# Folding GPS camera quadcopter with laser turret

**Who it is for**
- Hobby pilots and walkers who want aerial video from something they carry in a day bag.
- First-time pilots, who need help to hold position and avoid obstacles.

**What it must do**
- Hold its position by GPS and stream video to a phone over 5 GHz WiFi. The remote uses 2.4 GHz.
- Fly for 18 minutes on one charge, at 42 W from a 7.4 V supply.
- Keep the propellers at or below 14,000 rpm, for noise.
- Tilt the camera in flight from level to straight down, with no visible rotor shake in the picture.
- Find obstacles all round with the laser turret: 15 m range, one full sweep within 2 s, laser class 1.

**Size and mass**
- Take-off mass under 250 g, to stay in the lightest drone class.
- Folded, with propellers on, no more than 165 x 165 x 95 mm.

**Handling**
- Opens and folds by hand, without tools. Once open, it stays open in flight.
- The battery is changed by hand in the field and charges from a USB-C cable away from the craft.
- Stands level on flat ground for take-off.
- No loose wires outside.

**Environment**
- Outdoors in dry weather. Rain is excluded.

**Volume and maker**
- 50,000 a year.
- The maker moulds and assembles small plastic electronic goods. Motors, cells and sensor modules are bought in.
- Assembly is by hand, with screwdrivers, a soldering bench and an ultrasonic welder.
- The shop can't reliably fill large walls thinner than 1 mm.

## Design

**What 250 g asks of the rotors**

At the mass limit each of four rotors lifts 0.25 x 9.81 / 4 = 0.61 N in hover. I design for twice that in a climb. Large, slow discs save power: with 125 mm propellers the ideal hover power is about 11 W for the craft, and with 100 mm ones about 14 W. The rotor centres lie 136 mm apart fore and aft, so 125 mm leaves 11 mm between discs. The rest of the 42 W goes to blade drag, motor losses and electronics.

Eighteen minutes at 42 W takes 12.6 Wh. Two 1.9 Ah pouch cells in series hold 14.1 Wh, so a flight uses 90 %. A 2.2 Ah pair holds 16.3 Wh but weighs 10 g more, which the mass limit doesn't allow. A 1.5 Ah pair holds 11.1 Wh and falls short. The motors are bought 1504 outrunners of 2,700 rpm/V. They give 60 / (2π x 2,700) = 3.5 mN m per ampere, so 5 A yields 17.7 mN m against the 15 I allow as peak.

**Four arms in two storeys**

Open, the craft is over 320 mm wide across the propellers, so the arms must fold. All four at one height won't work: the folded front arm lies straight over the rear hinge. Hinges side by side would widen the body by an arm's width on each flank. I stack the arms instead, with the front undersides at 34 mm above the floor and the rear ones at 14. A rear motor with its blades stands 19.5 mm above its arm's underside, so 20 mm lets it pass with 0.5 mm to spare, or 0.3 if a blade rides up its 0.2 mm of end play. A tilt of 0.06 mm across the ring uses that up, so tolerances must be worked out. The price is an order: rear arms fold first and open last.

The front arms carry legs down to the floor and the tail stands on two rubber pads. A third pad under the belly takes over when the front arms are folded.

Each arm is a hollow ABS beam, 10.6 x 13 mm, closed by a cover from below. Its root is a ring on a hollow 6 mm post of the lower shell. Five wires run round the post inside the ring and leave on the inner side, so none shows.

**Staying open without a lock**

A latch on each hinge would need a button and another moving piece outside. I use a spring and a cam inside the shell. A 15 N coil spring presses three acetal teeth with 45° flanks into notches on the ring. The notches are 120° apart and the arms fold 110° and 112°, so at both ends the teeth still rest on a flank and pull the arm against its stop. At 5 mm radius and a friction of 0.2 that pull is 15 x 5 x 0.67 = 50 mN m, against 15 mN m of motor reaction. Pushing the arm out of the notch takes about 17 x 5 x 1.5 = 128 mN m, or 1.6 to 1.7 N at the motor.

The same spring holds the ring flat on an acetal shim. It resists about 15 x 6.8 = 102 N mm of tilt about the ring's edge away from the motor. From that edge hover asks for 0.61 x 85 = 52, and a hard climb for 104. So in a hard climb the ring can tip through its 0.1 mm of play a side, and the post then carries the load. To stay flat, the front pair, with 54.3 % of the weight, needs springs of 17 N.

**The body, from the belly up**

The pack slides in from the tail and is held by a sprung latch on each flank. The rear hips rise to 32 mm at the flanks, so the latches must sit above them, which puts the battery high. The flight board goes beneath it, just below the level of the rear arms' wires. A tray between them carries the pack, and its front bulkhead stops the pack and braces the contacts' bosses. The protection and charging board is inside the pack, so USB-C works away from the craft.

The shells part level with the tops of the arm roots: high at the nose, low at the tail, with a ramp between. Every arm slot is then open upward, and the arms drop onto their posts. Four of the six closing screws run up through the hinge posts, so each clamps both shells where the arm loads enter.

GPS and compass sit under the hood, away from the motor drivers. The video module dissipates 1.5 W, so it gets a finned heat sink between slots in the belly and the chin.

**Camera and turret**

The camera hangs under the nose in a yoke. A 2 g servo lies inside the head, behind an off-centre lens, because the yoke's side housings are too shallow for it. Even if the whole 13 g assembly acted at the lens face, 11 mm from the axis, the torque would be 1.4 mN m against the servo's rated 5. Four hollow silicone balls carry the yoke. I estimate a 50 Hz bounce. Against 167 Hz at a 10,000 rpm hover they pass 1 / ((167/50)² − 1), about a tenth.

The laser must see over the hood, which rises to 57 mm, so its beam sits at 75 mm on a pedestal. A slip ring would allow endless rotation but adds a costly wearing contact for four wires. A 180° servo with a 28-tooth wheel on a 14-tooth hollow spindle gives the full 360°. The head reverses at its limits and the laser's wires twist inside the spindle, some 900 times a flight, so their life must be tested.

**Making 50,000 a year**

At this volume the plastic pieces are injection moulded, with drafted faces and slides for side openings. The shells are painted ABS, 1.0 to 1.05 mm thick, and 1.3 along the upper shell's ridge and flanks, which lead the melt. Lenses are polycarbonate. Blades are 30 % glass-filled nylon, for stiffness in sections about 1 mm thick. At 14,000 rpm a blade of about 0.65 g pulls 0.00065 x 0.030 x 1,466² = 42 N on its eye, or 6 MPa over 6.9 mm², before notch and weld line: an overspeed test must follow. The dampers are pressed silicone. The battery case is welded ultrasonically. All 41 tapping screws are of two sizes.

**Assembly and service**

Arms and camera are built first. The wires of arms, headlights and battery contacts are soldered to the flight board on the bench. The board goes in, the arms drop on, and tray, cams and springs follow. The upper shell's leads are long enough to plug in with the shell held 60 mm off, but for the turret's, which must grow by 10 mm. Blades and battery come last. A blade changes with one screw. An arm means opening the shells and soldering five wires, and for a rear arm lifting the tray as well, a trade I accept to keep connectors out of the hinge.

**Check against the brief**

- **Mass under 250 g: not shown; my count leaves 3 g, or 1 %.** I budgeted 235 g. The pieces add up to about 236, and leads, paint and small board parts add 11, which makes 247. With 2.2 Ah cells, at 36 g each instead of 31, it would be 257. The price is reserve: a flight uses 90 % of the charge instead of 77 %. First articles must be weighed before the class is claimed.
- **Folded size: met**, at 148 x 149 x 83 mm with the blades swung back beside the arms. Nothing locks them there, so they must be tucked in for packing. Without blades it is 104 wide.
- **18 minutes at 42 W:** on paper the cells hold enough, with 10 % left over when new. Cut-off voltage, cold and ageing must still be taken off; a full flight and the hover power are to be tested.
- **14,000 rpm:** unloaded the motors reach 2,700 x 7.4 = 20,000, so the flight board must cap them. Torque and thrust at 14,000 are to be tested.
- **Folds by hand and stays open: met** by calculation, with 1.6 to 1.7 N to fold and 50 mN m of hold against 15. In a hard climb the ring may tilt by its play until its spring is stiffer.
- **Camera tilt: met**, 90°. Freedom from shake is to be tested.
- **Turret:** the sweep is met at 300°/s, or 1.2 s. The module is rated class 1 and 20 m; range outdoors is to be tested. Gear backlash and bearing play leave an estimated 8° of lost motion, so bearings to obstacles are coarse, 2 m out at 15 m; the spindle needs a closer fit or its own angle sensor.
- **Battery change and USB-C: met as drawn**, with two latches and a port in the pack; the latches' fatigue is still to be calculated.
- **Level stance: met**, on two legs and two pads, all ending at floor height.
- **GPS hold and both radio links:** to be tested.
- **Dry weather: not shown** until the heat of video module and motor drivers is worked out. The belly and chin slots rule out rain.
- **No loose wires, and walls of at least 1 mm over large areas: met.**
- **Balance:** I estimate the centre of mass 5.9 mm ahead of the rotors' centre, so the front pair carries about 54.3 % of the weight.

design.py (build123d, millimetres) builds the pieces and their assembly, and ends with product, the parts list, where each made piece names the folder of its shop programs. Its other words: bodies: what moves as one, the first standing still; joins: how the copies of a body hold; joints: a tree, each at 0 in the pose drawn; after: joints that move first; holds_by: the pair that keeps a setting, or hand, or load; stops: copies that meet at the end of a range; couples: gears, screws, belts and cables; followers: pushed along until they touch; springs: their two ends; cables: drawn only; order: each copy with the way it comes from, and how far; show: about six seconds of the product at work; comes_out: pulls right out; in_place: wound, tied or threaded where it sits; limbs: a latch, tab or flap that bends as part of its piece; yearly: how many are made in a year; spec: the ratings, loads, sizes and flows of such a product; drives: what moves each axis; tools: tool points with their payload; balances: it walks, flies, swims or balances. Part 1 of 3:

FILE: design.py
"""Folding GPS camera quadcopter with a laser turret. The nose points to -y, the craft's left side is +x."""
import functools
import math

from build123d import *


# ---- Mouldings and their screws
WALL, THIN, PLATE_T = 1.05, 1.0, 1.1  # the last for flat covers, floors and lips
LEADER = 1.25  # the upper shell's ridge and flanks lead the melt, and are so many walls thick
DRAFT, FINE_DRAFT, BORE_DRAFT, FLANK_DRAFT = 1.0, 0.6, 0.55, 2.0
# Thread-forming screws: thread, length, pilot hole, clearance hole, room for the head, boss
BIG_D, BIG_L, BIG_PILOT, BIG_CLEAR, BIG_HEAD, BIG_BOSS = 1.7, 6, 1.35, 2.1, 3.7, 3.8
SMALL_D, SMALL_L, SMALL_PILOT, SMALL_CLEAR, SMALL_HEAD, SMALL_BOSS = 1.4, 4, 1.1, 1.8, 3.1, 3.3
SCREW_SEAT, PLAY = 1.6, 0.1  # under a shell screw's head; a side, between mouldings

# ---- Arms: pivot x and y, underside z, angle from abeam, length, fold (anticlockwise on the left side), top of the neck
FRONT, REAR = (27.5, -37.4, 34, -23, 78.2, 110, 9.5), (31, 30.5, 14, 30, 75, -112, 8)
ARM_W, ARM_H, ARM_EDGE = 10.6, 13, 1.8
NECK_LOW, NECK_RAMP, SHOULDER = 1.7, (17, 23), (11.3, 16.5)
RING_R, GROOVE_R, HUB_R, POST_D = 7.2, 5.9, 4.2, 6
SLOT_FLOOR, SLOT_PLAY = 0.2, 0.2
NECK_WALL, NECK_ROOF, NECK_END, POD_NECK, HUB_RIBS, STOP_WEBS = 2, 1.8, 24, 14, (205, 255, 305, 350), (6.6, 10.4, 14.2)
SHIM_T, SHIM_RIBS, WIRE_EXIT, POST_SPIGOT = 1.3, (60, 126, 192), (134, 180), 0.8
SHIM_SEAT = NECK_LOW - SHIM_T
STOP_TIE_T, STOP_TIE_ANGLE, STOP_TIE_R = 2, 50, (2.5, 14)  # the angle is from the open rear arm
DETENT_TEETH, DETENT_DEPTH, DETENT_FLANK, DETENT_TIP, DETENT_FLOAT = 3, 0.6, 45, 0.6, 0.2
CAM_T, CAM_H, CAM_LUG, SKIRT_R = 1.1, 2.8, 54, (4.6, 5.7)  # the lugs' width is an angle
SPRING_WIRE, SPRING_D, SPRING_COILS, SPRING_FITTED, SPRING_FREE = 0.8, 8.6, 2.5, 5.4, 9.8  # 15 N on each arm
POD_D, POD_H, MOTOR_SEAT = 21.4, 9, 6
MOTOR_FLOOR, LEG_PLATE, MOTOR_CLEAR, AIR_HOLE_R, AIR_HOLE_D, AIR_HOLES = 1.5, 1.9, 1.9, 7, 3, (120, 245)
COVER_SCREWS, COVER_CUP, LAMP_X = (29, -17), 2.4, 43.5  # from the pivot, and back from the motor
LEG_X, LEG_ANGLE, LEG_W, LEG_TIP, LEG_T, LEG_TIP_T, LEG_RIB, LEG_EDGE = 6.2, -26, 9, 6.8, 3.2, 2.2, 3.6, 0.7

# ---- Motors and blades
BELL_D, BELL_LOW, BELL_TOP, SHAFT_D = 19, 3.6, 11, 2
MOTOR_BASE_D, MOTOR_BASE_H, MOTOR_PCD, MOTOR_HOLES = 15, 3, 10, (60, 180, 300)
STATOR_D, STATOR_LOW, STATOR_H, SLOTS, MAGNETS = 15, 4.4, 4, 9, 12
BEARING_D, BEARING_H, BEARING_Z, CLIP_Z = 5, 2.3, (0.6, 6.3), 0.15  # 682 bearings
BLADE_PIVOT, EYE_D, EYE_H, EYE_SEAT, SHOULDER_D, SHOULDER_H = 7.5, 6.4, 2.3, 1.3, 2.5, 1.5
# Blade sections: from the pivot, leading edge y, trailing edge y, leading edge z, trailing edge z, thickness
BLADE = [(1.5, 2.2, -2.2, 1.2, 1.1, 1.6), (5, 3.3, -4.1, 1.6, 1.0, 1.4), (9.5, 4.9, -6.2, 2.1, 0.45, 1.2), (15, 5.8, -6.8, 2.3, -1.1, 1.1),
         (22, 5.6, -5.8, 2.3, -1.1, 1.05), (36, 4.4, -3.6, 2.2, 0.3, 1.0), (50, 2.9, -1.9, 2.1, 1.3, 0.95), (55, 2.3, -1.3, 2.1, 1.55, 0.9)]
BLADE_TAIL, BLADE_RUN = 0.3, 1  # the trailing edge's thickness; the faces close on it in a short run, so that it fills
CAMBER, BLADE_SWING = 0.035, (-104, 143)
ROTOR_ANGLES = (68, 114, 120, 60)  # front left, front right, rear left, rear right

# ---- Body. Sections: y, ridge half width, ridge step, middle z, valley x, z, crown x, z, flank x, z
HOOD = [(-93, 6.3, 0.05, 48.6, 15.5, 48.2, 17.5, 48.3, 28.0, 41), (-84, 6.8, 0.1, 49.7, 15.8, 49.1, 19.5, 49.6, 30.0, 41),
        (-76, 7.3, 0.2, 50.7, 16.0, 50.0, 22.5, 52.2, 32.8, 42), (-64, 8.2, 0.45, 52.0, 16.5, 50.8, 26.0, 55.9, 34.3, 45),
        (-50, 9.4, 0.7, 53.0, 17.3, 51.1, 27.5, 57.2, 35.0, 46), (-36, 10.5, 0.7, 52.9, 18.0, 51.0, 27.5, 57.0, 35.0, 46),
        (-24, 11.4, 0.7, 52.7, 17.5, 51.0, 25.0, 54.6, 34.5, 44), (-12, 12.0, 0.6, 52.4, 16.5, 51.0, 20.0, 51.5, 32.0, 42)]
DECK = [(-19, 12, 0.3, 51.6, 14.5, 50.6, 16.5, 50.3, 20.4, 46.5), (15, 12, 0.15, 50.2, 14.5, 49.5, 16.3, 49.2, 20.2, 45.5),
        (54, 12, 0.05, 47.2, 14.0, 46.5, 16.0, 46.2, 19.8, 42.5)]
NOSE_PLAN = [(16.5, -91.3), (19.5, -89.6), (37, -72.1), (37, -30), (21, -14)]  # the facets that trim the hood
LIP_PLAN = [*NOSE_PLAN[:2], (32.6, -76.5), (34.35, -64), (35.1, -50), (35.1, -40)]
NOSE_PART, TAIL_PART = FRONT[2] + FRONT[6] + SLOT_PLAY, REAR[2] + REAR[6] + SLOT_PLAY  # heights of the seam between the shells
SEAM_RAMP = (-29, -15)
NOSE_FLOOR, NOSE_RISE_Y, NOSE_RISE, LIP_DRAFT, NOSE_EDGE = 37.5, -81, 20, 10, 0.6
TAIL_Y, TAIL_LEAN = 51, 10
# Hull sections: y, half width at the tail's seam, height of the chine, belly half width, belly z
HULL = [(-64, 21.0, 15, 16, 10.5), (-30, 21.25, 11.5, 16, 6.5), (13, 21.0, 8.5, 16.5, 5), (54, 20.5, 8.5, 16, 5)]
CHIN_Y, CHIN_LEAN = -60.5, 4
CHIN_PANEL = [(-57.5, 24), (-55, 18), (-49.5, 20), (-49.5, 27), (-56, 28)]
HIP_PLAN = [(16, 2.6), (21.8, 16.5), (39.5, 24), (39.5, 36.5), (28.5, 45.4), (16, 53.2)]
HIP_RADII, HIP_EDGE, HIP_COVE = [0, 5, 3, 3, 25, 0], 1.5, 1.5
HIP_TOP, HIP_SLOPE, HIP_BOTTOM, HIP_DRAFT = 29.3, 9, 9, 5
BRACKET_TOP, BRACKET_FOOT, BRACKET_Z = (32.2, -48.5, -29.8), (30.5, -43, -32.5), 22.8  # x, y from, y to
LENS_PLAN = [(17.1, -89.7), (31, -75.8), (31.7, -67), (30.6, -61.5), (23.4, -62.1), (20, -70.3)]
LENS_RADII, LENS_T, LENS_DRAFT, LENS_RIM = [0.9, 2, 10, 3, 5, 15], 1.5, 1, 0.9
LENS_LEDGE, LENS_FOOT = 0.9, [(-95, 45.9), (-76, 48.2), (-64.5, 52.9), (-55, 53)]  # y and z of the seat on the steep side
PRISM_PANEL = [(3.2, 0), (4.2, -2), (11, -3.5), (15.3, -3), (15.7, 0), (14.6, 3), (5.6, 2.8)]  # along the facet, and up from the seam
PANEL_SUNK, PANEL_T, PRISM_PITCH = 0.6, 1.15, 1.45
BUTTON_Y, BUTTON_PLAN = -48, [(1.5, -5.8), (5.3, 2.2), (3.3, 4.5)]
BUTTON_SEAT, BUTTON_TOP, BUTTON_TRAVEL, BUTTON_FLOAT = 50.6, 53.2, 0.25, 0.25
LATCH_Y, LATCH_TOP, LATCH_PANEL, CATCH_H = (31, 41.3), 43.6, (27.5, 45.3), 2.4
NOSE_SCREW = (25, -56.5)
FOOT_D, PAD_D, PAD_H = 9.6, 8, 2.2
FEET = [(9, 30, PAD_H), (-9, 30, PAD_H), (0, -26, PAD_H + 0.5)]  # the third takes over from the legs when the arms are folded
VENTS, VENT_W, VENT_PITCH, VENT_Y = 8, 1.4, 3.4, (-18, -4, 10)
CHIN_VENT_X, CHIN_VENT_Y, CHIN_VENT_Z, CHIN_VENTS = (7.9, 10.7, 13.5), (-48.8, -40), (26, 35), 6
CABLE_PORT, CABLE_PORT_SIZE = (-15.4, 17.5), (4, 6.5)  # passes the camera's plug

# ---- Camera
CAMERA_Y, CAMERA_Z, TILT = -84, 18.5, 90
HEAD_HALF, HEAD_FRONT, HEAD_BACK, HEAD_H, HEAD_CORNER = 12.3, -11, 11.5, 22.4, 2.2
FACE_SEAT, LENS_X, BARREL_D, BEZEL_D, SENSOR_HOLE = -9.6, -5.3, 5.8, 10.4, (0, 7.7)
HEAD_SCREW, HEAD_PAD = (8.9, 4.8), 8.7
HOUSING_R, HOUSING_BORE, HOUSING_X, CAP_ANGLE, CAP_SCREW_X, CAP_SEAT_R = 9.8, 7.7, (12.7, 18.4), 35, 15.4, 6
CAP_R, CAP_BOSS_R, JOURNAL_D, JOURNAL_TIP = 8.2, 5.4, 6, 8.2
YOKE_BAR, YOKE_HALF_H, YOKE_SCREW_X = (16.4, 21.8), 6.3, 8
DAMPERS, DAMPER_D, DAMPER_H, DAMPER_WALL = [(16.8, -78.5), (16.8, -66.5)], 7, 6, 0.55
DAMPER_MOUTH, DAMPER_NECK, DAMPER_LIP, DAMPER_TAIL = 5.2, 2.6, 0.6, 3.5
CARRIER_T = 1.5  # the camera's plate
PLATE_Z = NOSE_FLOOR - DAMPER_H - CARRIER_T
SERVO_L, SERVO_W, SERVO_H, SERVO_OUT, TILT_SERVO_X = 13.3, 6.2, 11, 3.3, 7.5
SPLINE_TEETH, SPLINE_D, SPLINE_ROOT = 15, 3, 2.6  # the 15T spline of sub-micro servos
SENSOR_W, FLOW_W, KEY_PLAY = 8.5, 10, 0.03  # the cameras' square faces, and their play a side

# ---- Turret; heights from the pedestal's rim
TURRET_Y, TURRET_SEAT = -17, 48.5
BASE_PLAN, BASE_H, BASE_STEP, BASE_STEP_Y = (-13.9, 13.9, -17.6, 18.6), 9, 11.3, 9.5
TIER_PLAN, TIER_H, TURRET_GAP = (-10.2, 10.2, -12, 12.6), 17.8, 0.5
BAND_H, BAND_PROUD, DIMPLE = 4.9, 0.15, (1.5, 5.9)
TURRET_HALF, TURRET_FRONT, TURRET_BACK, TURRET_H, TURRET_R = 11.4, -13, 16.8, 16.6, 3.2
OPTIC_Z, OPTIC_D, SIDE_SCREW_Y, SIDE_SCREW_X = 8.5, 4.6, 5.3, 9.7
PEDESTAL_SCREWS, RETAINER_SCREWS = [(9, -13.4), (-9, -13.4), (8.5, 14.3)], [(6.3, -7.5), (-6.3, -7.5)]
MODULE, WHEEL_TEETH, SPINDLE_TEETH, WHEEL_T, BACKLASH, END_PLAY, PAN_SERVO_ANGLE = 0.4, 28, 14, 1.65, 0.08, 0.25, 115
WHEEL_Z, RETAINER_Z, SPINDLE_D, SPINDLE_SEAT, SPINDLE_FLAT, SPINDLE_BORES = 1.25, 4.2, 5.2, 4.5, 1.8, (2.2, 1.6)
SPINDLE_COLLAR, SPINDLE_WAIST, SPINDLE_PRESS, SPINDLE_PLAY, SPINDLE_TOP = 6.8, 20.8, 0.02, 0.2, 23.3
RING_Z, RING_GROOVE, RING_D, RING_T = 21.4, 3.2, 7, 0.6  # E-clip DIN 6799 3.2
LASER_BOARD_Y, LASER_SCREW_Z, LEAD_HOLE, WELL_HOLE = -6, 4.9, (2.2, -5.6), (-5.2, 5.2, -4.8, 1.6)

# ---- Battery, tray and boards
CELL_W, CELL_L, CELL_T, CELL_Y = 29, 58, 9.1, 22
CASE_HALF, CASE_FRONT, CASE_BACK, CASE_LOW, CASE_SPLIT, CASE_TOP, CASE_WALL = 16, -18.8, 53, 20, 33.5, 44.6, 1.0
CASE_EDGE, FLANGE_X, CHEEK_X = 2, 18.6, 20.1
WELD_STEP, WELD_SKIRT, WELD_SHEAR = 0.8, 0.55, 0.1  # the shear joint: its height, the top's wall outside it, and its interference a side
LEAF_X, LEAF_T, LEAF_ROOT, LATCH_X, LATCH_PRESS, CASE_PLAY = 18.6, (1.5, 1.25), 25, 19.8, 4.7, 0.25
LATCH_LEAD = (0.6, 1.0)  # depth and length of the chamfer that leads the pad's nose past the shell's catch
BMS_Y, BMS_HALF, RIB_X, SOCKET_HALF, BLADE_X, TAB_X = -13.4, 14.7, 12.8, 6, 3, 9
TRAY_HALF, TRAY_FRONT, TRAY_BACK, TRAY_RAIL = 17.5, -26, 47, 29.8
BULKHEAD_T, RAIL_H, GUSSET_END, TRAY_ROOT_R = 1.3, 2.8, 21, 0.6
CONTACT_SCREW = (8.6, -23.3)
BOARD_T, BOARD_Z, BOARD_HALF, BOARD_Y, BOARD_HOLES = 0.8, 12.4, 17, (-38.5, 45), [(13.4, -7), (13.4, 41)]
BOARD_TOP = BOARD_Z + BOARD_T
SOCKET_Y, SUPPLY_PAD = -35.2, (BLADE_X, -28)
SOCKETS = {"GPS": (6, -9.3, SOCKET_Y), "Video": (4, -0.5, SOCKET_Y), "Turret": (7, 8.8, SOCKET_Y), "Button": (2, -7.7, -29.95)}  # ways, x and y of the JST SH sockets
MOTOR_PADS = {"front": [(15.1, -31.6), (15.1, -29), (15.1, -26.4)], "rear": [(15.1, 22), (15.1, 24.6), (15.1, 27.2)]}
LAMP_PADS = {"front": [(15.5, -34.4), (15.5, -36.4)], "rear": [(15.5, 30), (15.5, 32)]}
HEADLIGHT_PADS = {1: [(7.4, -30.4), (9.4, -30.4)], -1: [(1, -31.2), (-1, -31.2)]}
BEAD_W, BEAD_H = 2.8, 2.2
AERIAL_PAD = (0, 43.2)
LAMP_L, LAMP_W, LAMP_WIRE, LAMP_SUNK, LAMP_Z, LAMP_RISE = 12, 6, (4.4, 1.2), 5, 40.2, 3.7
SWITCH_H, BUTTON_BOARD, BUTTON_SCREW_X, BUTTON_WIRE = 4.3, (22, 12), 8.4, (1.2, 4.6)
GPS_Y, GPS_Z, GPS_SCREW_X, MODULE_T = -67.5, 44, 11.8, 0.8
VIDEO_Y, VIDEO_Z, VIDEO_SCREW, SHIELD_H, SHIELD_Y = -49, 21, (10.6, -3), 1.5, -1.5
SINK_W, SINK_H, SINK_FINS = 14, 8, 5
FLOW_Y, FLOW_Z, FLOW_H = -48, 10.8, 3
ANTENNA, ANTENNA_D, ANTENNA_L = (17.4, -50, 23), 3, 17


# ================================================================ Drafted features

def tan(angle):
    return math.tan(math.radians(angle))


def polar(r, angle):
    return r * math.cos(math.radians(angle)), r * math.sin(math.radians(angle))


def both_sides(points):
    """A closed outline from its half at +x."""
    return [*points, *[(-x, y) for x, y in points[::-1] if x]]


def outline(points, radius=0, inset=0.0, z=0.0):
    """A polygon at height z, moved in by inset, with its corners rounded."""
    radii = list(radius) if isinstance(radius, (list, tuple)) else [radius] * len(points)
    spots = [Vector(x, y, z) for x, y in points]
    turn = math.copysign(1, sum(a.cross(b).Z for a, b in zip(spots, spots[1:] + spots[:1])))
    corners = []
    for k, spot in enumerate(spots):
        u, v = (spot - spots[k - 1]).normalized(), (spots[(k + 1) % len(spots)] - spot).normalized()
        inward = Vector(0, 0, turn).cross(u + v) / (1 + u.dot(v))
        spot, convex, half = spot + inward * inset, math.copysign(1, u.cross(v).Z * turn), math.acos(max(-1, min(1, u.dot(v)))) / 2
        r = max(radii[k] - convex * inset, 0.2) if radii[k] else 0
        corners.append((spot - u * r * math.tan(half), spot + inward.normalized() * convex * r * (1 / math.cos(half) - 1), spot + v * r * math.tan(half), r))
    edges = []
    for (a, b, c, r), following in zip(corners, corners[1:] + corners[:1]):
        edges += [*([Edge.make_three_point_arc(a, b, c)] if r else []), Edge.make_line(c, following[0])]
    return Wire(edges)


def prism(points, z0, z1, draft=DRAFT, radius=0, inset=0.0):
    """A drafted extrusion: true to size at z0, narrowing toward z1."""
    return Solid.make_loft([outline(points, radius, inset, z0), outline(points, radius, inset + abs(z1 - z0) * tan(draft), z1)], ruled=True)


def rectangle(x0, x1, y0, y1):
    return [(x0, y0), (x1, y0), (x1, y1), (x0, y1)]


def block(x0, x1, y0, y1, z0, z1, draft=0.0, radius=0, inset=0.0):
    return prism(rectangle(x0, x1, y0, y1), z0, z1, draft, radius, inset)


def capped(points, z0, z1, draft, radius, edge, inset=0.0):
    """A drafted extrusion whose far edge is chamfered."""
    lean, way = inset + abs(z1 - z0) * tan(draft), math.copysign(1, z1 - z0)
    return Solid.make_loft([outline(points, radius, inset, z0), outline(points, radius, lean, z1 - way * edge), outline(points, radius, lean + edge, z1)], ruled=True)


def sector(r, a0, a1):
    """A fan of radius r from angle a0 to a1."""
    return [(0, 0), *[polar(r, a0 + (a1 - a0) * k / 4) for k in range(5)]]


def rod(start, way, d, length, draft=0.0):
    """A round pin of diameter d at start, narrowing along way."""
    plane = Plane(Vector(start), z_dir=Vector(way))
    return Solid.make_cone(d / 2, d / 2 - length * tan(draft), length, plane) if draft else Solid.make_cylinder(d / 2, length, plane)


def post(x, y, d, z0, z1, draft=0.0):
    return rod((x, y, z0), (0, 0, z1 - z0), d, abs(z1 - z0), draft)


def across(points, x0, x1, draft=0.0, radius=0):
    """An outline in (y, z), extruded along x."""
    return Plane.YZ * prism(points, x0, x1, draft, radius)


def along(points, y0, y1, draft=0.0, radius=0, inset=0.0):
    """An outline in (x, z), extruded along y."""
    return Plane.XZ * prism(points, -y0, -y1, draft, radius, inset)


def pairs(*shapes):
    """Each shape, and its mirror image on the right side."""
    return [side for shape in shapes for side in (shape, shape.mirror(Plane.YZ))]


def twice(*spots):
    """Each place, and its like on the right side."""
    return [(side * x, *rest) for x, *rest in spots for side in (1, -1)]


def resampled(rows, count):
    """Rows at even steps, on curves through the given ones that never overshoot them."""
    rates = [[(v - u) / (b[0] - a[0]) for u, v in zip(a, b)] for a, b in zip(rows, rows[1:])]
    slopes = [rates[0], *([2 * p * q / (p + q) if p * q > 0 else 0 for p, q in zip(a, b)] for a, b in zip(rates, rates[1:])), rates[-1]]
    out = []
    for i in range(count):
        s = rows[0][0] + (rows[-1][0] - rows[0][0]) * i / (count - 1)
        k = max(j for j in range(len(rows) - 1) if rows[j][0] <= s + 1e-9)
        h = rows[k + 1][0] - rows[k][0]
        t = (s - rows[k][0]) / h
        out.append([(1 + 2 * t) * (1 - t) ** 2 * a + t * (1 - t) ** 2 * h * p + t * t * (3 - 2 * t) * b + t * t * (t - 1) * h * q
                    for a, b, p, q in zip(rows[k], rows[k + 1], slopes[k], slopes[k + 1])])
    return out


# ================================================================ The body's skin; with wall, what lies that far inside it

def top_section(row, wall, steep):
    y, ridge_x, step, middle, valley_x, valley_z, crown_x, crown_z, flank_x, flank_z = row
    valley_x += wall * 0.1 * max(crown_z - valley_z, 0)
    middle, valley_z, crown_z = middle - wall * LEADER, valley_z - wall * 1.08, crown_z - wall * steep
    flank_x, flank_z, low = flank_x - wall * LEADER, flank_z - wall * 0.3, 12
    foot_x, ridge_z = ridge_x + 0.9, middle - (middle - valley_z - step) * 0.4
    run, rise, drop = crown_x - valley_x, crown_z - valley_z, crown_z - flank_z
    curves = [[(ridge_x, ridge_z), (foot_x, ridge_z - step - 0.05)], [(foot_x, ridge_z - step - 0.05), (valley_x, valley_z)],
              [(valley_x, valley_z), (valley_x + run * 0.35, valley_z + rise * 0.35), (crown_x - run * 0.4, crown_z), (crown_x, crown_z)],
              [(crown_x, crown_z), (crown_x + (flank_x - crown_x) * 0.62, crown_z), (flank_x - drop * 0.6 * tan(FLANK_DRAFT), flank_z + drop * 0.6), (flank_x, flank_z)],
              [(flank_x, flank_z), (base := flank_x + (flank_z - low) * tan(FLANK_DRAFT), low)]]
    curves = [[(-ridge_x, ridge_z), (0, 2 * middle - ridge_z), (ridge_x, ridge_z)], *curves, [(base, low), (-base, low)],
              *[[(-x, z) for x, z in curve[::-1]] for curve in curves[::-1]]]
    return Wire([(Edge.make_bezier if len(curve) > 2 else Edge.make_line)(*[Vector(x, y, z) for x, z in curve]) for curve in curves])


def top_loft(rows, count, wall):
    rows = resampled(rows, count)
    near = [(rows[max(k - 1, 0)], rows[min(k + 1, count - 1)]) for k in range(count)]
    return Solid.make_loft([top_section(row, wall, math.hypot(1, (b[7] - a[7]) / (b[0] - a[0]))) for row, (a, b) in zip(rows, near)])


@functools.cache
def hood_roof(wall=0.0):
    return top_loft(HOOD, 12, wall)


@functools.cache
def hood(wall=0.0):
    return hood_roof(wall) & prism(both_sides(NOSE_PLAN), 13, 62, FLANK_DRAFT, inset=wall - (NOSE_PART - 13) * tan(FLANK_DRAFT))


@functools.cache
def deck(wall=0.0):
    return top_loft([(DECK[0][0] - wall, *DECK[0][1:]), *DECK[1:]], 4, wall)


@functools.cache
def hip_roof(wall=0.0):
    side = prism(HIP_PLAN, TAIL_PART - 3, 38, HIP_DRAFT, HIP_RADII, wall * LEADER - 3 * tan(HIP_DRAFT))
    side = side.split(Plane((HIP_PLAN[2][0], 0, HIP_TOP - wall), z_dir=(tan(HIP_SLOPE), 0, 1)), Keep.BOTTOM)
    return side.fillet(HIP_EDGE - wall, side.faces().sort_by(Axis.Z)[-1].edges().sort_by(Axis.X)[1:]) if wall < WALL else side


@functools.cache
def deck_and_hips():
    """A cove blends each hip into the flank."""
    hip = hip_roof()
    half = (deck() + hip) & block(0, 50, -30, 60, TAIL_PART - 2, 60)
    half = half.fillet(HIP_COVE, [e for e in half.edges() if max(part.shell().distance_to(e @ t) for part in (deck(), hip) for t in (0.2, 0.8)) < 0.01])
    return half + half.mirror(Plane.YZ)


@functools.cache
def hull(wall=0.0):
    def section(y, half, chine, belly_x, belly_z):
        side = lambda z: (half + (z - TAIL_PART) * tan(DRAFT), z)
        return Plane.XZ * outline(both_sides([(belly_x, belly_z), side(chine), side(NOSE_PART + 1 + 2 * wall)]), [3, 3, 0, 0, 3, 3], wall, -y)
    chin = Plane((0, CHIN_Y + wall, 15), z_dir=(0, -1, -tan(CHIN_LEAN)))
    return Solid.make_loft([section(*row) for row in HULL], ruled=True).split(chin, Keep.BOTTOM)


@functools.cache
def nose_tray(wall=0.0):
    tray = prism(both_sides(LIP_PLAN), NOSE_PART + 2, NOSE_FLOOR + wall, LIP_DRAFT, inset=wall - 2 * tan(LIP_DRAFT))
    return tray.split(Plane((0, NOSE_RISE_Y, NOSE_FLOOR + wall * 1.06), z_dir=(0, tan(NOSE_RISE), 1)), Keep.TOP)


@functools.cache
def bracket(wall=0.0):
    ring = lambda size, z, flare: outline(rectangle(12, size[0] + flare, size[1] - flare, size[2] + flare), [0, 2, 2, 0], wall * 1.05, z)
    return Solid.make_loft([ring(BRACKET_FOOT, BRACKET_Z + wall, 0), ring(BRACKET_TOP, NOSE_FLOOR - 1, 0), ring(BRACKET_TOP, NOSE_PART + 1.5, 0.3)], ruled=True)


@functools.cache
def hip_floor(wall=0.0):
    side = prism(HIP_PLAN, TAIL_PART + 3, HIP_BOTTOM + wall, 3, HIP_RADII, wall - 3 * tan(3))
    return side.fillet(HIP_EDGE - wall, side.faces().sort_by(Axis.Z)[0].edges().sort_by(Axis.X)[1:])


def seam(to):
    """All that lies between the shells' seam and the height to."""
    return across([(-150, NOSE_PART), (SEAM_RAMP[0], NOSE_PART), (SEAM_RAMP[1], TAIL_PART), (150, TAIL_PART), (150, to), (-150, to)], -100, 100)


def behind_tail(wall=0.0):
    y = TAIL_Y - wall
    return across([(y - 40 * tan(TAIL_LEAN), TAIL_PART + 40), (y, TAIL_PART), (y - 30 * tan(3), TAIL_PART - 30), (90, TAIL_PART - 30), (90, TAIL_PART + 40)], -60, 60)


def arm_place(arm, side=1):
    """An arm's frame: the origin on its pivot, level with its underside, +x toward the motor."""
    return Location((side * arm[0], arm[1], arm[2]), (0, 0, arm[3] if side > 0 else 180 - arm[3]))


def swept(arm, z0, z1, draft=0.0):
    """The room that a left arm's neck sweeps; its two ends are the stops."""
    way, half, fold = math.copysign(1, arm[5]), ARM_W / 2, abs(arm[5])
    folded = lambda x: Vector(x, half).rotate(Axis.Z, fold)
    fan = [(0, -half), (32, -half), polar(40, fold / 3), polar(40, fold * 2 / 3), *[(p.X, p.Y) for p in (folded(32), folded(0))]]
    return arm_place(arm) * prism([(x, way * y) for x, y in fan], z0, z1, draft)


def arm_slot(arm):
    """The slot in the lower shell."""
    return [swept(arm, SLOT_FLOOR, 14, -FINE_DRAFT), arm_place(arm) * post(0, 0, 2 * RING_R + 1.1, SLOT_FLOOR, 14, -FINE_DRAFT)]


def fender_relief():
    """Under the fender's tail, where the front arm lies when it is folded."""
    high = swept(FRONT, NECK_LOW, ARM_H + 0.4, FINE_DRAFT) - block(0, 80, -90, SEAM_RAMP[0] - 0.5, NOSE_PART, 60, -3)
    return [high, block(21.15, 45, SEAM_RAMP[0] - 2, -8, 10, FRONT[2] + 3, FINE_DRAFT)]


def facet():
    """The left headlight's facet: x along it, y up, z outward."""
    return Plane((*NOSE_PLAN[1], NOSE_PART), x_dir=(1, 1, 0), z_dir=(1, -1, 0))


def tail_notch():
    return block(-CASE_HALF - 0.4, CASE_HALF + 0.4, TRAY_BACK, 60, CASE_LOW - 0.3, 30, -DRAFT)


def panel_notch():
    return facet() * prism(PRISM_PANEL, 3, -PANEL_SUNK - PANEL_T - 0.3, 0)


def lens_window(play=0.0):
    return prism(LENS_PLAN, 44, 60, -LENS_DRAFT, LENS_RADII, play)


def under_lens(wall=0.0):
    return Pos(0, 0, -wall) * across([*LENS_FOOT, (LENS_FOOT[-1][0], 40), (LENS_FOOT[0][0], 40)], 10, 50)


@functools.cache
def lens_pocket(play=0.0):
    return lens_window(play) - hood_roof(LENS_T) - under_lens()


def lens_rim():
    """The groove that sets off the lens's rim."""
    return lens_window(LENS_RIM) - prism(LENS_PLAN, 44, 60, LENS_DRAFT, LENS_RADII, LENS_RIM + 0.25) - hood_roof(0.15)


def button_window(z0, z1, inset):
    return Pos(0, BUTTON_Y) * prism(both_sides(BUTTON_PLAN), z0, z1, DRAFT, 0.8, inset)


def turret_well(wall=0.0):
    """The deck's recess for the pedestal, with room behind it for its gate's stub."""
    return Pos(0, TURRET_Y) * block(*BASE_PLAN[:3], BASE_PLAN[3] + 0.4, TURRET_SEAT - wall, 60, -DRAFT, 2, -BAND_PROUD - PLAY - wall)


def well_hole(z0, z1, wall=0.0):
    # Passes the turret's plug
    return block(*WELL_HOLE, z0, z1, 0, 1.2, -wall)


def latch_window(reach=23):
    """Open to the tail, so that the fingers go aft with the pack; the strip over the opening is the latch's catch."""
    (y0, y1), low, catch = LATCH_Y, CASE_SPLIT - 0.3, LATCH_TOP - CATCH_H
    return across([(y0, low), (60, low), (60, catch), (y1, catch), (y1, LATCH_TOP), (y0, LATCH_TOP)], 17.6, reach, -FINE_DRAFT, [0.5, 0, 0, 0, 0.3, 0.5])


def latch_panel(reach=23):
    """The shallow panel round a latch."""
    y0, y1 = LATCH_PANEL
    return across([(y0, CASE_SPLIT - 0.7), (y1 + 1, CASE_SPLIT - 0.7), (y1 - 1, 49.5), (y0 + 1.5, 49.5)], 17.9, reach, 0, 1.2)


def hinge_seat(arm):
    """Height at which the upper shell's boss stands in a hinge post."""
    return arm[2] + arm[6] + 2.2


def shell_screws():
    """x, y and the height of the joint for the screws that close the shells, on the left side."""
    return [(*FRONT[:2], hinge_seat(FRONT)), (*REAR[:2], hinge_seat(REAR)), (*NOSE_SCREW, NOSE_PART)]


def screw_wells():
    return [post(x, y, BIG_HEAD, z - SCREW_SEAT, 2, -BORE_DRAFT) for x, y, z in shell_screws()]


def chin_panel(reach=24):
    return across(CHIN_PANEL, 20.8, reach, 0, 1)


def cable_port():
    (x, z), (width, height) = CABLE_PORT, CABLE_PORT_SIZE
    return along(rectangle(x - width / 2, x + width / 2, z - height / 2, z + height / 2), CHIN_Y + 2, CHIN_Y - 3, -DRAFT, 1.5)


def vents():
    # Slots in the belly, under the flight board and under the video module
    slot = lambda x, y0, y1, top: block(x - VENT_W / 2, x + VENT_W / 2, y0, y1, 2, top, 0, 0.6)
    return [*[slot(x, y, y + 11, 9) for y in VENT_Y for x in [(k - (VENTS - 1) / 2) * VENT_PITCH for k in range(VENTS)] if abs(x) < 10 or y > 0],
            *[slot(side * x, *CHIN_VENT_Y, 11) for x in CHIN_VENT_X for side in (1, -1)]]


def chin_vents():
    # Behind the camera, level with the video module's heat sink
    return [along(rectangle(x - VENT_W / 2, x + VENT_W / 2, *CHIN_VENT_Z), CHIN_Y + 1, CHIN_Y - 3, -DRAFT, 0.6) for x in [(k - (CHIN_VENTS - 1) / 2) * VENT_PITCH for k in range(CHIN_VENTS)]]


def feet(wall=0.0):
    return [post(x, y, FOOT_D - 2 * wall, z + wall, z + 4.5 + 2 * wall, -5) for x, y, z in FEET]


def flow_hole():
    return post(0, FLOW_Y, 5.3, FLOW_Z + 1, 4, -DRAFT)


def flow_pocket():
    # Holds the flow camera's board by three edges, square to the craft and one way round only
    half, top = FLOW_W / 2 + KEY_PLAY, FLOW_Z + FLOW_H + MODULE_T
    return Pos(0, FLOW_Y) * (block(-half - THIN, half + THIN, -half - THIN, 4, top, 4, -FINE_DRAFT) - block(-half, half, -half, 7, top - MODULE_T, FLOW_Z, FINE_DRAFT)
                             - block(-half, half, -half, 7, top - MODULE_T, top + 1))


def button_board_z():
    return BUTTON_SEAT - 1.4 - SWITCH_H


def lamp_slot():
    """The frame of the left headlight's board, whose parts face outward."""
    return facet().location * Pos(9.5, LAMP_Z + LAMP_W / 2 - NOSE_PART, -LAMP_SUNK - BOARD_T)


# ================================================================ Body

def cam_guide(arm):
    # Three skirts that key a hinge's cam, and the ribs on which its spring stands
    neck, pitch, half = arm[2] + arm[6], 360 / DETENT_TEETH, CAM_LUG / 2 + 1.2
    low, seat = neck + SLOT_PLAY + 0.05, neck + DETENT_FLOAT + CAM_T + SPRING_FITTED
    skirt = post(0, 0, 2 * SKIRT_R[1], low, 60, -FINE_DRAFT) - post(0, 0, 2 * SKIRT_R[0], low - 1, 61, FINE_DRAFT)
    skirt = skirt.cut(*[prism(sector(9, k * pitch - half, k * pitch + half), low - 0.1, 61, FINE_DRAFT) for k in range(DETENT_TEETH)])
    ribs = [Rot(0, 0, (k + 0.5) * pitch) * block(1.5, SKIRT_R[0] + 0.3, -THIN / 2, THIN / 2, seat, 60, -FINE_DRAFT) for k in range(DETENT_TEETH)]
    return Pos(*arm[:2]) * skirt.fuse(*ribs, post(0, 0, BIG_BOSS, hinge_seat(arm), 60, -FINE_DRAFT))


def make_upper_shell():
    middle = WALL / 2
    with BuildPart() as shell:
        add(hood())
        fillet([e for e in shell.edges() if e.center().Y < NOSE_PLAN[1][1] and e.center().Z > NOSE_PART + 2], NOSE_EDGE)
        add(deck_and_hips())
        add([room - turret_well(WALL) for room in (hood(WALL), deck(WALL))], mode=Mode.SUBTRACT)
        add(pairs(hip_roof(WALL)), mode=Mode.SUBTRACT)
        # The flank runs on under each fender, and ribs keep the battery down
        ribs = pairs(block(20.9 - WALL * LEADER, 20.9, SEAM_RAMP[0] + 0.5, -12, TAIL_PART - 1, 56, -BORE_DRAFT))
        add([rib & hood(middle) for rib in ribs] + [rib & deck(middle) for rib in pairs(*[block(7.3, 8.7, y, y + 6, 50, CASE_TOP + 0.4, FINE_DRAFT) for y in (5, 36)])])
        # The hinges' guides, bosses for the nose's screws, GPS module and button board, and the button's seat
        bosses = [post(*NOSE_SCREW, BIG_BOSS, NOSE_PART, 60, -FINE_DRAFT), post(GPS_SCREW_X, GPS_Y, SMALL_BOSS, GPS_Z, 60, -FINE_DRAFT),
                  post(BUTTON_SCREW_X, BUTTON_Y, SMALL_BOSS, button_board_z(), 60, -FINE_DRAFT)]
        add(pairs(*[part & hood(middle) for part in (cam_guide(FRONT), *bosses)], cam_guide(REAR) & hip_roof(middle)))
        add([button_window(BUTTON_SEAT + BUTTON_FLOAT, 60, -1.3) & hood(middle), *pairs((lens_window(-THIN) & hood(middle)) - hood_roof(LENS_T + THIN) - under_lens(THIN))])
        add([seam(-50), behind_tail()], mode=Mode.SUBTRACT)
        for relief in fender_relief():
            add(pairs(relief), mode=Mode.SUBTRACT)
        add([turret_well(), button_window(48, 60, -0.2), *pairs(lens_pocket(), panel_notch(), latch_panel() - deck(0.1))], mode=Mode.SUBTRACT)
        # The well's floor closes the pedestal: a lip keeps dew out of the body, and a pip keeps the pan wheel on its servo
        add([TURRET_AT * well_hole(-middle, THIN, THIN), TURRET_AT * post(*pan_servo_at(), 3, 0, WHEEL_Z - END_PLAY)])
        add([*pairs(latch_window(), lens_window(LENS_LEDGE), *[post(x, y, BIG_PILOT, z - 1, z + BIG_L - SCREW_SEAT + 0.6) for x, y, z in shell_screws()],
                    post(GPS_SCREW_X, GPS_Y, SMALL_PILOT, GPS_Z - 1, GPS_Z + SMALL_L), post(BUTTON_SCREW_X, BUTTON_Y, SMALL_PILOT, button_board_z() - 1, button_board_z() + SMALL_L)),
             *[post(x, TURRET_Y + y, BIG_CLEAR, TURRET_SEAT - 2, TURRET_SEAT + 1) for x, y in PEDESTAL_SCREWS],
             TURRET_AT * well_hole(-2, 2)], mode=Mode.SUBTRACT)
    return shell.part


def hinge_post(arm):
    # A left hinge post with its shoulder, the ribs that carry the shim, and a socket for the upper shell's boss
    floor, seat = arm[2] + SHIM_SEAT, hinge_seat(arm)
    ribs = [Location(arm[:2], arm[3] + math.copysign(turn, arm[5])) * block(2.5, RING_R - 0.4, -0.55, 0.55, floor, 5, -FINE_DRAFT) for turn in SHIM_RIBS]
    top = post(*arm[:2], POST_D, floor - 1, seat + POST_SPIGOT, BORE_DRAFT) - post(*arm[:2], BIG_BOSS + 3 * PLAY, seat, seat + 2, -3)
    return post(*arm[:2], 7.8, floor, 5, -FINE_DRAFT).fuse(*ribs), top


def stop_cheek(arm, depth):
    # Backs the wall that stops the open arm
    way = -math.copysign(1, arm[5])
    return arm_place(arm) * block(5.2, 13, *sorted((way * (ARM_W / 2 - 0.3), way * (ARM_W / 2 + depth))), 10, -12, -DRAFT)


def stop_tie(arm):
    # Ties the stop's cheek to the hinge post, under the shim
    place = Location(arm[:2], arm[3] - math.copysign(STOP_TIE_ANGLE, arm[5]))
    return place * block(*STOP_TIE_R, -STOP_TIE_T / 2, STOP_TIE_T / 2, arm[2] + SLOT_FLOOR, 5, -FINE_DRAFT)


def make_lower_shell():
    middle = WALL / 2
    with BuildPart() as shell:
        add([hull(), nose_tray(), *pairs(bracket(), hip_floor()), *feet()])
        add([room - behind_tail(WALL) for room in (hull(THIN), *pairs(hip_floor(WALL)))], mode=Mode.SUBTRACT)
        add([nose_tray(WALL), *pairs(bracket(WALL)), *feet(WALL)], mode=Mode.SUBTRACT)
        add(pairs(stop_cheek(FRONT, 2) & nose_tray(middle).fuse(bracket(middle)), stop_cheek(REAR, 9) & hip_floor(middle)))
        add([seam(100), behind_tail(), *pairs(panel_notch()), tail_notch()], mode=Mode.SUBTRACT)
        for front, rear in zip(arm_slot(FRONT), arm_slot(REAR)):
            add(pairs(front, rear), mode=Mode.SUBTRACT)
        for arm, pocket in ((FRONT, bracket(middle)), (REAR, hip_floor(middle))):
            foot, top = hinge_post(arm)
            add(pairs(foot & pocket, top))
        add(pairs(stop_tie(REAR) & hip_floor(middle)))
        # Bosses for the boards, props under the sockets, the flow camera's seat, cradles for the antennas and slots for the headlight boards
        belly = [*[post(x, y, BIG_BOSS, BOARD_Z, 4, -DRAFT) for x, y in twice(*BOARD_HOLES)], flow_pocket(),
                 *pairs(post(5, SOCKET_Y, 2, BOARD_Z - PLAY, 4, -DRAFT), post(VIDEO_SCREW[0], VIDEO_Y + VIDEO_SCREW[1], SMALL_BOSS, VIDEO_Z, 4, -FINE_DRAFT),
                        block(ANTENNA[0] - 2.5, 22, ANTENNA[1] - 4.6, ANTENNA[1] - 3.4, ANTENNA[2], 4, -FINE_DRAFT), block(19.5, 22, CHIN_Y, -48.5, 29, 4, -FINE_DRAFT))]
        nose = pairs(post(*NOSE_SCREW, BIG_HEAD + 2.2, NOSE_PART, NOSE_FLOOR, -DRAFT), lamp_slot() * along(rectangle(-5.5, 5.5, -1.1, 2.3), -LAMP_W / 2 + 1, -7, -DRAFT))
        add([part & hull(middle) for part in belly] + [part & nose_tray(middle) for part in nose])
        add([*pairs(*screw_wells(), chin_panel(), lamp_slot() * block(-7, 7, -LAMP_W / 2, 0, -0.02, BOARD_T + 2 * PLAY),
                    rod((ANTENNA[0], ANTENNA[1] - 6, ANTENNA[2]), (0, 1, 0), ANTENNA_D + 0.06, 4),
                    *[post(x, y, BIG_PILOT, BOARD_Z + 1, BOARD_Z - 4.8) for x, y in BOARD_HOLES],
                    post(VIDEO_SCREW[0], VIDEO_Y + VIDEO_SCREW[1], SMALL_PILOT, VIDEO_Z + 1, VIDEO_Z - SMALL_L),
                    *[post(x, y, DAMPER_NECK, NOSE_FLOOR - 1, NOSE_FLOOR + 2) for x, y in DAMPERS]),
             *vents(), *chin_vents(), flow_hole(), cable_port()], mode=Mode.SUBTRACT)
        add(pairs(*[post(x, y, BIG_CLEAR, z - SCREW_SEAT - 1, z + 1) for x, y, z in shell_screws()]), mode=Mode.SUBTRACT)
    return shell.part


@functools.cache
def make_left_headlight_lens():
    with BuildPart() as lens:
        add(lens_pocket(0.12))
        add(hood_roof(), mode=Mode.INTERSECT)
        add(lens_rim(), mode=Mode.SUBTRACT)
    return lens.part


def make_right_headlight_lens():
    with BuildPart() as lens:
        add(make_left_headlight_lens().mirror(Plane.YZ))
    return lens.part


@functools.cache
def make_left_prism_panel():
    face, back = -PANEL_SUNK, -PANEL_SUNK - PANEL_T
    field = Face(outline(PRISM_PANEL, inset=0.7))
    spots = [(4.4 + i * PRISM_PITCH, (j - 1.6) * PRISM_PITCH) for i in range(8) for j in range(4)]
    with BuildPart() as panel:
        add(prism(PRISM_PANEL, back, face, 0, inset=PLAY))
        add(block(2.6, 16.4, -1.2, 1.2, back - 1, back, 0, 0.4))  # lugs behind the wall
        add([block(x - 0.55, x + 0.55, y - 0.55, y + 0.55, face, face + 0.3, 40) for x, y in spots if field.is_inside((x, y, 0))])
    return panel.part


def make_right_prism_panel():
    with BuildPart() as panel:
        add(make_left_prism_panel().mirror(Plane.YZ))
    return panel.part


def make_power_button():
    plan, top = both_sides(BUTTON_PLAN), BUTTON_TOP - BUTTON_SEAT
    with BuildPart() as button:
        add(prism(plan, -1, 0, 0, 0.8, -0.9))  # flange
        add(capped(plan, 0, top, DRAFT, 0.8, 0.4, 0.05))
        add(prism(plan, -1.1, top - 1.3, DRAFT, 0.8, THIN), mode=Mode.SUBTRACT)
        add(post(0, 0, 2.2, -1.4, top - 1, -DRAFT))  # plunger
        add(prism(plan, top + 0.1, top - 0.2, 30, 0.8, 1.2), mode=Mode.SUBTRACT)
    return button.part


def tray_cups():
    return [post(x, y, BIG_HEAD, BOARD_TOP + 1, CASE_LOW + 1, -DRAFT) for x, y in twice(*BOARD_HOLES)]


def make_battery_tray():
    # Carries the battery over the flight board
    low, stop, (boss_x, boss_y) = CASE_LOW - PLATE_T, CASE_FRONT - 0.05, CONTACT_SCREW
    face, tie, rail_top = stop - BULKHEAD_T, boss_y - PLATE_T / 2, CASE_LOW + RAIL_H
    with BuildPart() as tray:
        # The floor is open to the front round the supply leads, which are soldered before the tray goes in
        add(prism(both_sides([(5.4, face), (5.4, TRAY_FRONT), (11, TRAY_FRONT), (11, tie), (TRAY_HALF, tie), (TRAY_HALF, TRAY_BACK)]), low, CASE_LOW, 0))
        # The bulkhead stops the pack and takes the contacts' push: the rails rise to it as gussets, and a tie from each boss closes a box with it
        add(pairs(block(CASE_HALF + CASE_PLAY, TRAY_HALF, tie, TRAY_BACK, CASE_LOW, TRAY_RAIL, FINE_DRAFT)))
        add(across([(stop, TRAY_RAIL), (GUSSET_END, rail_top), (TRAY_BACK, rail_top), (TRAY_BACK, TRAY_RAIL)], -TRAY_HALF, TRAY_HALF), mode=Mode.SUBTRACT)
        add([block(-TRAY_HALF, TRAY_HALF, face, stop, CASE_LOW, TRAY_RAIL, FINE_DRAFT), *pairs(block(boss_x, TRAY_HALF, tie, tie + PLATE_T, CASE_LOW, TRAY_RAIL, FINE_DRAFT))])
        corners = [e for e in tray.edges() if e.is_interior and e.length > RAIL_H]
        fillet([e for e in corners if e.center().Y > face + PLAY or e.center().Z > rail_top], TRAY_ROOT_R)
        add(pairs(post(boss_x, boss_y, SMALL_BOSS, TRAY_RAIL, CASE_LOW, -FINE_DRAFT), block(boss_x - 0.45, boss_x + 0.45, boss_y, stop - 0.6, TRAY_RAIL - 1, CASE_LOW, -FINE_DRAFT),
                  *[post(x, y, BIG_HEAD + 2, BOARD_TOP, low, -DRAFT) for x, y in BOARD_HOLES]))
        add(tray_cups(), mode=Mode.SUBTRACT)
        with BuildSketch(Plane.XY.offset(low)):
            for y, width, length in ((-10.6, 8.4, 12), (4.6, 13.4, 14.4), (21, 13.4, 14.4), (37.4, 8.4, 14.4)):
                with Locations(*twice((width / 2 + 1, y))):
                    RectangleRounded(width, length, 1.5)
        extrude(amount=PLATE_T, mode=Mode.SUBTRACT)
        add(pairs(post(boss_x, boss_y, SMALL_PILOT, TRAY_RAIL, TRAY_RAIL - SMALL_L), *[post(x, y, BIG_CLEAR, BOARD_Z, low) for x, y in BOARD_HOLES]), mode=Mode.SUBTRACT)
    return tray.part


# ================================================================ Battery

def case_plan():
    return rectangle(-CASE_HALF, CASE_HALF, CASE_FRONT, CASE_BACK)


def case_body(to, wall=0.0):
    """Half of the battery's case, from its split up or down to the height to. Its round nose finds the bay."""
    z = to - math.copysign(wall, to - CASE_SPLIT)
    solid = prism(case_plan(), CASE_SPLIT, z, FINE_DRAFT, CASE_EDGE + 0.4, wall)
    return solid.fillet(CASE_EDGE - wall, [e for e in solid.edges() if abs(e.center().Z - z) < 0.01])


def socket_notch():
    return along(both_sides([(SOCKET_HALF + 0.1, CASE_SPLIT - 3), (SOCKET_HALF + 0.2, CASE_SPLIT), (SOCKET_HALF + 0.1, CASE_SPLIT + 3)]), CASE_FRONT - 1, CASE_FRONT + 1.5)


def weld_rebate():
    return prism(case_plan(), CASE_SPLIT, CASE_SPLIT + WELD_STEP + PLAY, 0, CASE_EDGE + 0.4, WELD_SKIRT)


def weld_lip():
    """Its chamfer centres the top, and its flank melts into the rebate's as the ultrasonic horn drives the halves shut."""
    lip = capped(case_plan(), CASE_SPLIT, CASE_SPLIT + WELD_STEP, 0, CASE_EDGE + 0.4, 0.2, WELD_SKIRT - WELD_SHEAR)
    return lip - prism(case_plan(), CASE_SPLIT, CASE_SPLIT + WELD_STEP, 0, CASE_EDGE + 0.4, CASE_WALL)


def rib_places():
    """Two ribs hold each edge of the protection module, and the third stops the cells."""
    return BMS_Y - MODULE_T - 0.15 - CASE_WALL, BMS_Y + 0.15, CELL_Y - CELL_L / 2 - 0.3 - CASE_WALL


def case_ribs(start, to):
    return pairs(*[block(RIB_X, CASE_HALF, y, y + CASE_WALL, start, to, -BORE_DRAFT) & case_body(to, CASE_WALL / 2) for y in rib_places()])


def case_cheek(wall=0.0):
    """Fills the window behind a latch; the finger that presses the latch draws the pack out by its front face."""
    return block(CASE_HALF - CASE_WALL, CHEEK_X, LATCH_Y[1] + 0.4, 60, CASE_SPLIT, LATCH_TOP - CATCH_H - 0.3 - wall, FLANK_DRAFT, inset=wall) - behind_tail(wall)


def pad_grooves(reach=21):
    return [block(LATCH_X - 0.2 - rise * tan(FLANK_DRAFT), reach, LATCH_Y[0] + 3, LATCH_Y[1], CASE_SPLIT + rise, CASE_SPLIT + rise + 0.6) for rise in (1.2, 2.8)]

def make_battery_top():
    y0, y1, top = LATCH_Y[0] + 0.3, LATCH_Y[1] - 0.35, LATCH_TOP - 0.35
    with BuildPart() as half:
        # A flange fills the tail's opening; the case stands out behind it
        flange = along(both_sides([(FLANGE_X, CASE_SPLIT), (FLANGE_X - 0.35, 43), (CASE_HALF, 45.4), (0, 46.1)]), 40, 55)
        flange = (flange & across([(45.2, CASE_SPLIT), (55, CASE_SPLIT), (55, 47), (45.5, 47)], -20, 20)) - behind_tail()
        add([case_body(CASE_TOP), flange, *pairs(case_cheek())])
        add([case_body(CASE_TOP, CASE_WALL), weld_rebate(), socket_notch(), *pairs(case_cheek(CASE_WALL))], mode=Mode.SUBTRACT)
        add(case_ribs(CASE_SPLIT + WELD_STEP + PLAY, CASE_TOP))
        # A latch on each side: a tapered leaf, and a ribbed pad whose upper corner springs in front of the shell's catch
        leaf = prism([(CASE_HALF - 0.6, LEAF_ROOT - 2.6), (LEAF_X, LEAF_ROOT - 1), (LEAF_X, y1), (LEAF_X - LEAF_T[1], y1), (LEAF_X - LEAF_T[0], LEAF_ROOT), (CASE_HALF - 0.6, LEAF_ROOT)],
                     CASE_SPLIT, top - CATCH_H, BORE_DRAFT, [0, 0, 0, 0, 0.5, 0])
        pad = Solid.make_loft([outline([(LEAF_X - 1, y0 + k), (LEAF_X - LATCH_LEAD[0], y0 + k), (LEAF_X, y0 + LATCH_LEAD[1] + k),
                                        (LATCH_X - lean, y0 + 6.5), (LATCH_X - lean, y1 - k), (LEAF_X - 1 + k, y1 - k)], z=z)
                               for z, lean, k in ((CASE_SPLIT, 0, 0), (top, (top - CASE_SPLIT) * tan(FLANK_DRAFT), 0.11))], ruled=True)
        add(pairs(leaf, pad))
        add(pairs(*pad_grooves()), mode=Mode.SUBTRACT)
    return half.part


def make_battery_bottom():
    # The tub that holds the cells
    end = TAIL_Y - (CASE_SPLIT - TAIL_PART) * tan(TAIL_LEAN)
    with BuildPart() as half:
        add([case_body(CASE_LOW), weld_lip(), block(-FLANGE_X, FLANGE_X, end - 1.3, end - 0.1, CASE_SPLIT, TAIL_PART + 0.3, BORE_DRAFT)])
        add([case_body(CASE_LOW, CASE_WALL), socket_notch()], mode=Mode.SUBTRACT)
        add(case_ribs(CASE_SPLIT, CASE_LOW))
        add(Pos(0, BMS_Y - MODULE_T - 1.6) * block(-4.7, 4.7, -1.75, 1.75, CASE_LOW - 1, CASE_LOW + 2.5, 0, 1.2), mode=Mode.SUBTRACT)  # the USB-C port faces down
    return half.part


def make_cell():
    # Pouch cell
    with BuildPart() as cell:
        Box(CELL_W, CELL_L, CELL_T, align=(Align.CENTER, Align.CENTER, Align.MIN))
        fillet(cell.edges().filter_by(Axis.Y), 2)
    return cell.part


def cell_tabs():
    """x and z of the cells' leads."""
    return twice(*[(TAB_X, CASE_LOW + CASE_WALL + (k + 0.5) * CELL_T) for k in range(2)])


def make_cell_foam():
    # Between the cells and the protection module
    with BuildPart() as foam:
        add(along(rectangle(0.4 - RIB_X, RIB_X - 0.4, CASE_LOW + CASE_WALL + 0.2, CASE_TOP - CASE_WALL - 0.3), BMS_Y, CELL_Y - CELL_L / 2, 0, 1))
        add([rod((x, BMS_Y, z), (0, 1, 0), 2, 10) for x, z in cell_tabs()], mode=Mode.SUBTRACT)
    return foam.part


def make_battery_board():
    # The pack's protection and charging module, with its blade socket and USB-C port
    front = BMS_Y - MODULE_T
    with BuildPart() as module:
        add([along(rectangle(-BMS_HALF, BMS_HALF, CASE_LOW + CASE_WALL, CASE_TOP - CASE_WALL - 0.3), front, BMS_Y, 0, 1.2),
             block(-SOCKET_HALF, SOCKET_HALF, CASE_FRONT + 0.1, front, CASE_SPLIT - 2.9, CASE_SPLIT + 2.9),
             block(-4.45, 4.45, front - 3.2, front, CASE_LOW + 0.3, CASE_LOW + 7, 0, 1.1),
             *pairs(block(3, 9, front - 1.2, front, 37.5, 42.5))])
        add([*pairs(block(BLADE_X - 0.3, BLADE_X + 0.3, CASE_FRONT, front - 0.5, CASE_SPLIT - 2, CASE_SPLIT + 2)),
             block(-4.15, 4.15, front - 2.9, front - 0.3, CASE_LOW, CASE_LOW + 6, 0, 0.9)], mode=Mode.SUBTRACT)
    return module.part


def make_contact_block():
    # Two blades that enter the pack's socket
    boss_x, boss_y = CONTACT_SCREW
    with BuildPart() as contacts:
        add([block(-SOCKET_HALF, SOCKET_HALF, TRAY_FRONT + 0.4, CASE_FRONT - 0.1, TRAY_RAIL, CASE_SPLIT + 3.2),
             block(-boss_x - 2, boss_x + 2, boss_y - 2, boss_y + 2, TRAY_RAIL, TRAY_RAIL + 1, 0, 1.5),
             *pairs(block(BLADE_X - 0.3, BLADE_X + 0.3, CASE_FRONT - 1, CASE_FRONT + 3.6, CASE_SPLIT - 1.7, CASE_SPLIT + 1.7),
                    block(BLADE_X - 0.3, BLADE_X + 0.3, boss_y - 1.5, boss_y + 0.5, TRAY_RAIL - 2, TRAY_RAIL))])
        add(pairs(post(boss_x, boss_y, SMALL_CLEAR, TRAY_RAIL, TRAY_RAIL + 1)), mode=Mode.SUBTRACT)
    return contacts.part


# ================================================================ Arms

def arm_trim(arm, wall=0.0):
    """What is taken off the beam's top toward the root; the side that folds against the body keeps the neck for longer."""
    near, far = SHOULDER
    ramp = Plane((near, -ARM_W / 2, arm[6]), z_dir=(-1, (far - near) / ARM_W, 0.9)).offset(-wall)
    return block(-10, 30, -8, 8, arm[6] - wall, 20).split(ramp, Keep.TOP)


def arm_underside(lift=0.0):
    """All below the arm's underside, which rises to the neck."""
    return along([(-40, NECK_LOW + lift), (NECK_RAMP[0], NECK_LOW + lift), (NECK_RAMP[1], lift), (140, lift), (140, -40), (-40, -40)], -50, 50)


def arm_rooms(arm):
    # The wire channel, narrow at neck and pod and webbed behind the stop; the ribbed groove round the hub, the wires' exit, the pod's hollow and the slot up to the motor
    length, roof, narrow, wide = arm[4], arm[6] - NECK_ROOF, ARM_W / 2 - NECK_WALL, ARM_W / 2 - THIN
    channel = block(HUB_R + 0.3, length - 5, -narrow, narrow, 0, ARM_H - THIN, FINE_DRAFT)
    middle = block(NECK_END, length - POD_NECK, -wide, wide, 0, ARM_H - THIN, FINE_DRAFT)
    middle = middle.fillet(ARM_EDGE - THIN, middle.faces().sort_by(Axis.Z)[-1].edges().filter_by(Axis.X))
    hub = post(0, 0, 2 * HUB_R, 1, 20, -DRAFT)
    ribs = [Rot(0, 0, angle) * block(HUB_R - 1, RING_R, -0.7, 0.7, NECK_LOW + PLATE_T + 2 * PLAY, 20, -DRAFT) for angle in HUB_RIBS]
    webs = [block(x - 0.8, x + 0.8, -ARM_W / 2, 0.8, NECK_LOW + PLATE_T + PLAY, 20, -DRAFT) for x in STOP_WEBS]
    return [channel.cut(arm_trim(arm, NECK_ROOF), *webs, *ribs[-2:], post(length, 0, BELL_D + 1 + 2 * THIN, MOTOR_SEAT - MOTOR_FLOOR, 20, -DRAFT * 1.5)), middle,
            post(0, 0, 2 * GROOVE_R, 1.2, roof, DRAFT).cut(hub, *ribs, webs[0]),
            (prism(sector(10, *WIRE_EXIT), 0, roof, 3, inset=-0.2) - post(0, 0, 2 * HUB_R + 1, -1, 20)),
            post(length, 0, POD_D - 2 * THIN, 0, MOTOR_SEAT - MOTOR_FLOOR, DRAFT),
            block(length - 13, length - MOTOR_BASE_D / 2 - 0.1, -2.4, 2.4, 0, POD_H - 0.7, FINE_DRAFT)]


def cover_screws(arm):
    return COVER_SCREWS[0], arm[4] + COVER_SCREWS[1]


def detent(r0, r1, low, spread=0):
    """A cam's tooth along +x, sunk into z = 0. With its flanks turned apart by spread, it is the notch."""
    def plan(z):
        side = [Vector(r, DETENT_TIP / 2 + (z + DETENT_DEPTH) / tan(DETENT_FLANK)).rotate(Axis.Z, spread) for r in (r0, r1)]
        return outline([*[(p.X, p.Y) for p in side], *[(p.X, -p.Y) for p in side[::-1]]], z=z)
    return Solid.make_loft([plan(low), plan(DETENT_FLOAT)], ruled=True)


def arm_notches(arm):
    """The fold is less than the notches' pitch, so at either end the teeth stand on a flank and draw the arm against its stop."""
    pitch = 360 / DETENT_TEETH
    spread = (pitch - abs(arm[5])) / 2
    notch = detent(HUB_R - 0.1, GROOVE_R + 0.1, -DETENT_DEPTH - DETENT_FLOAT, spread)
    return [Location((0, 0, arm[6]), (0, 0, abs(arm[3]) + spread + k * pitch)) * notch for k in range(DETENT_TEETH)]


def arm_bore(arm):
    return post(0, 0, POST_D + 2 * PLAY, NECK_LOW - 0.5, arm[6] + 0.5, FINE_DRAFT)


def motor_holes(turn=0):
    return [polar(MOTOR_PCD / 2, angle + turn) for angle in MOTOR_HOLES]
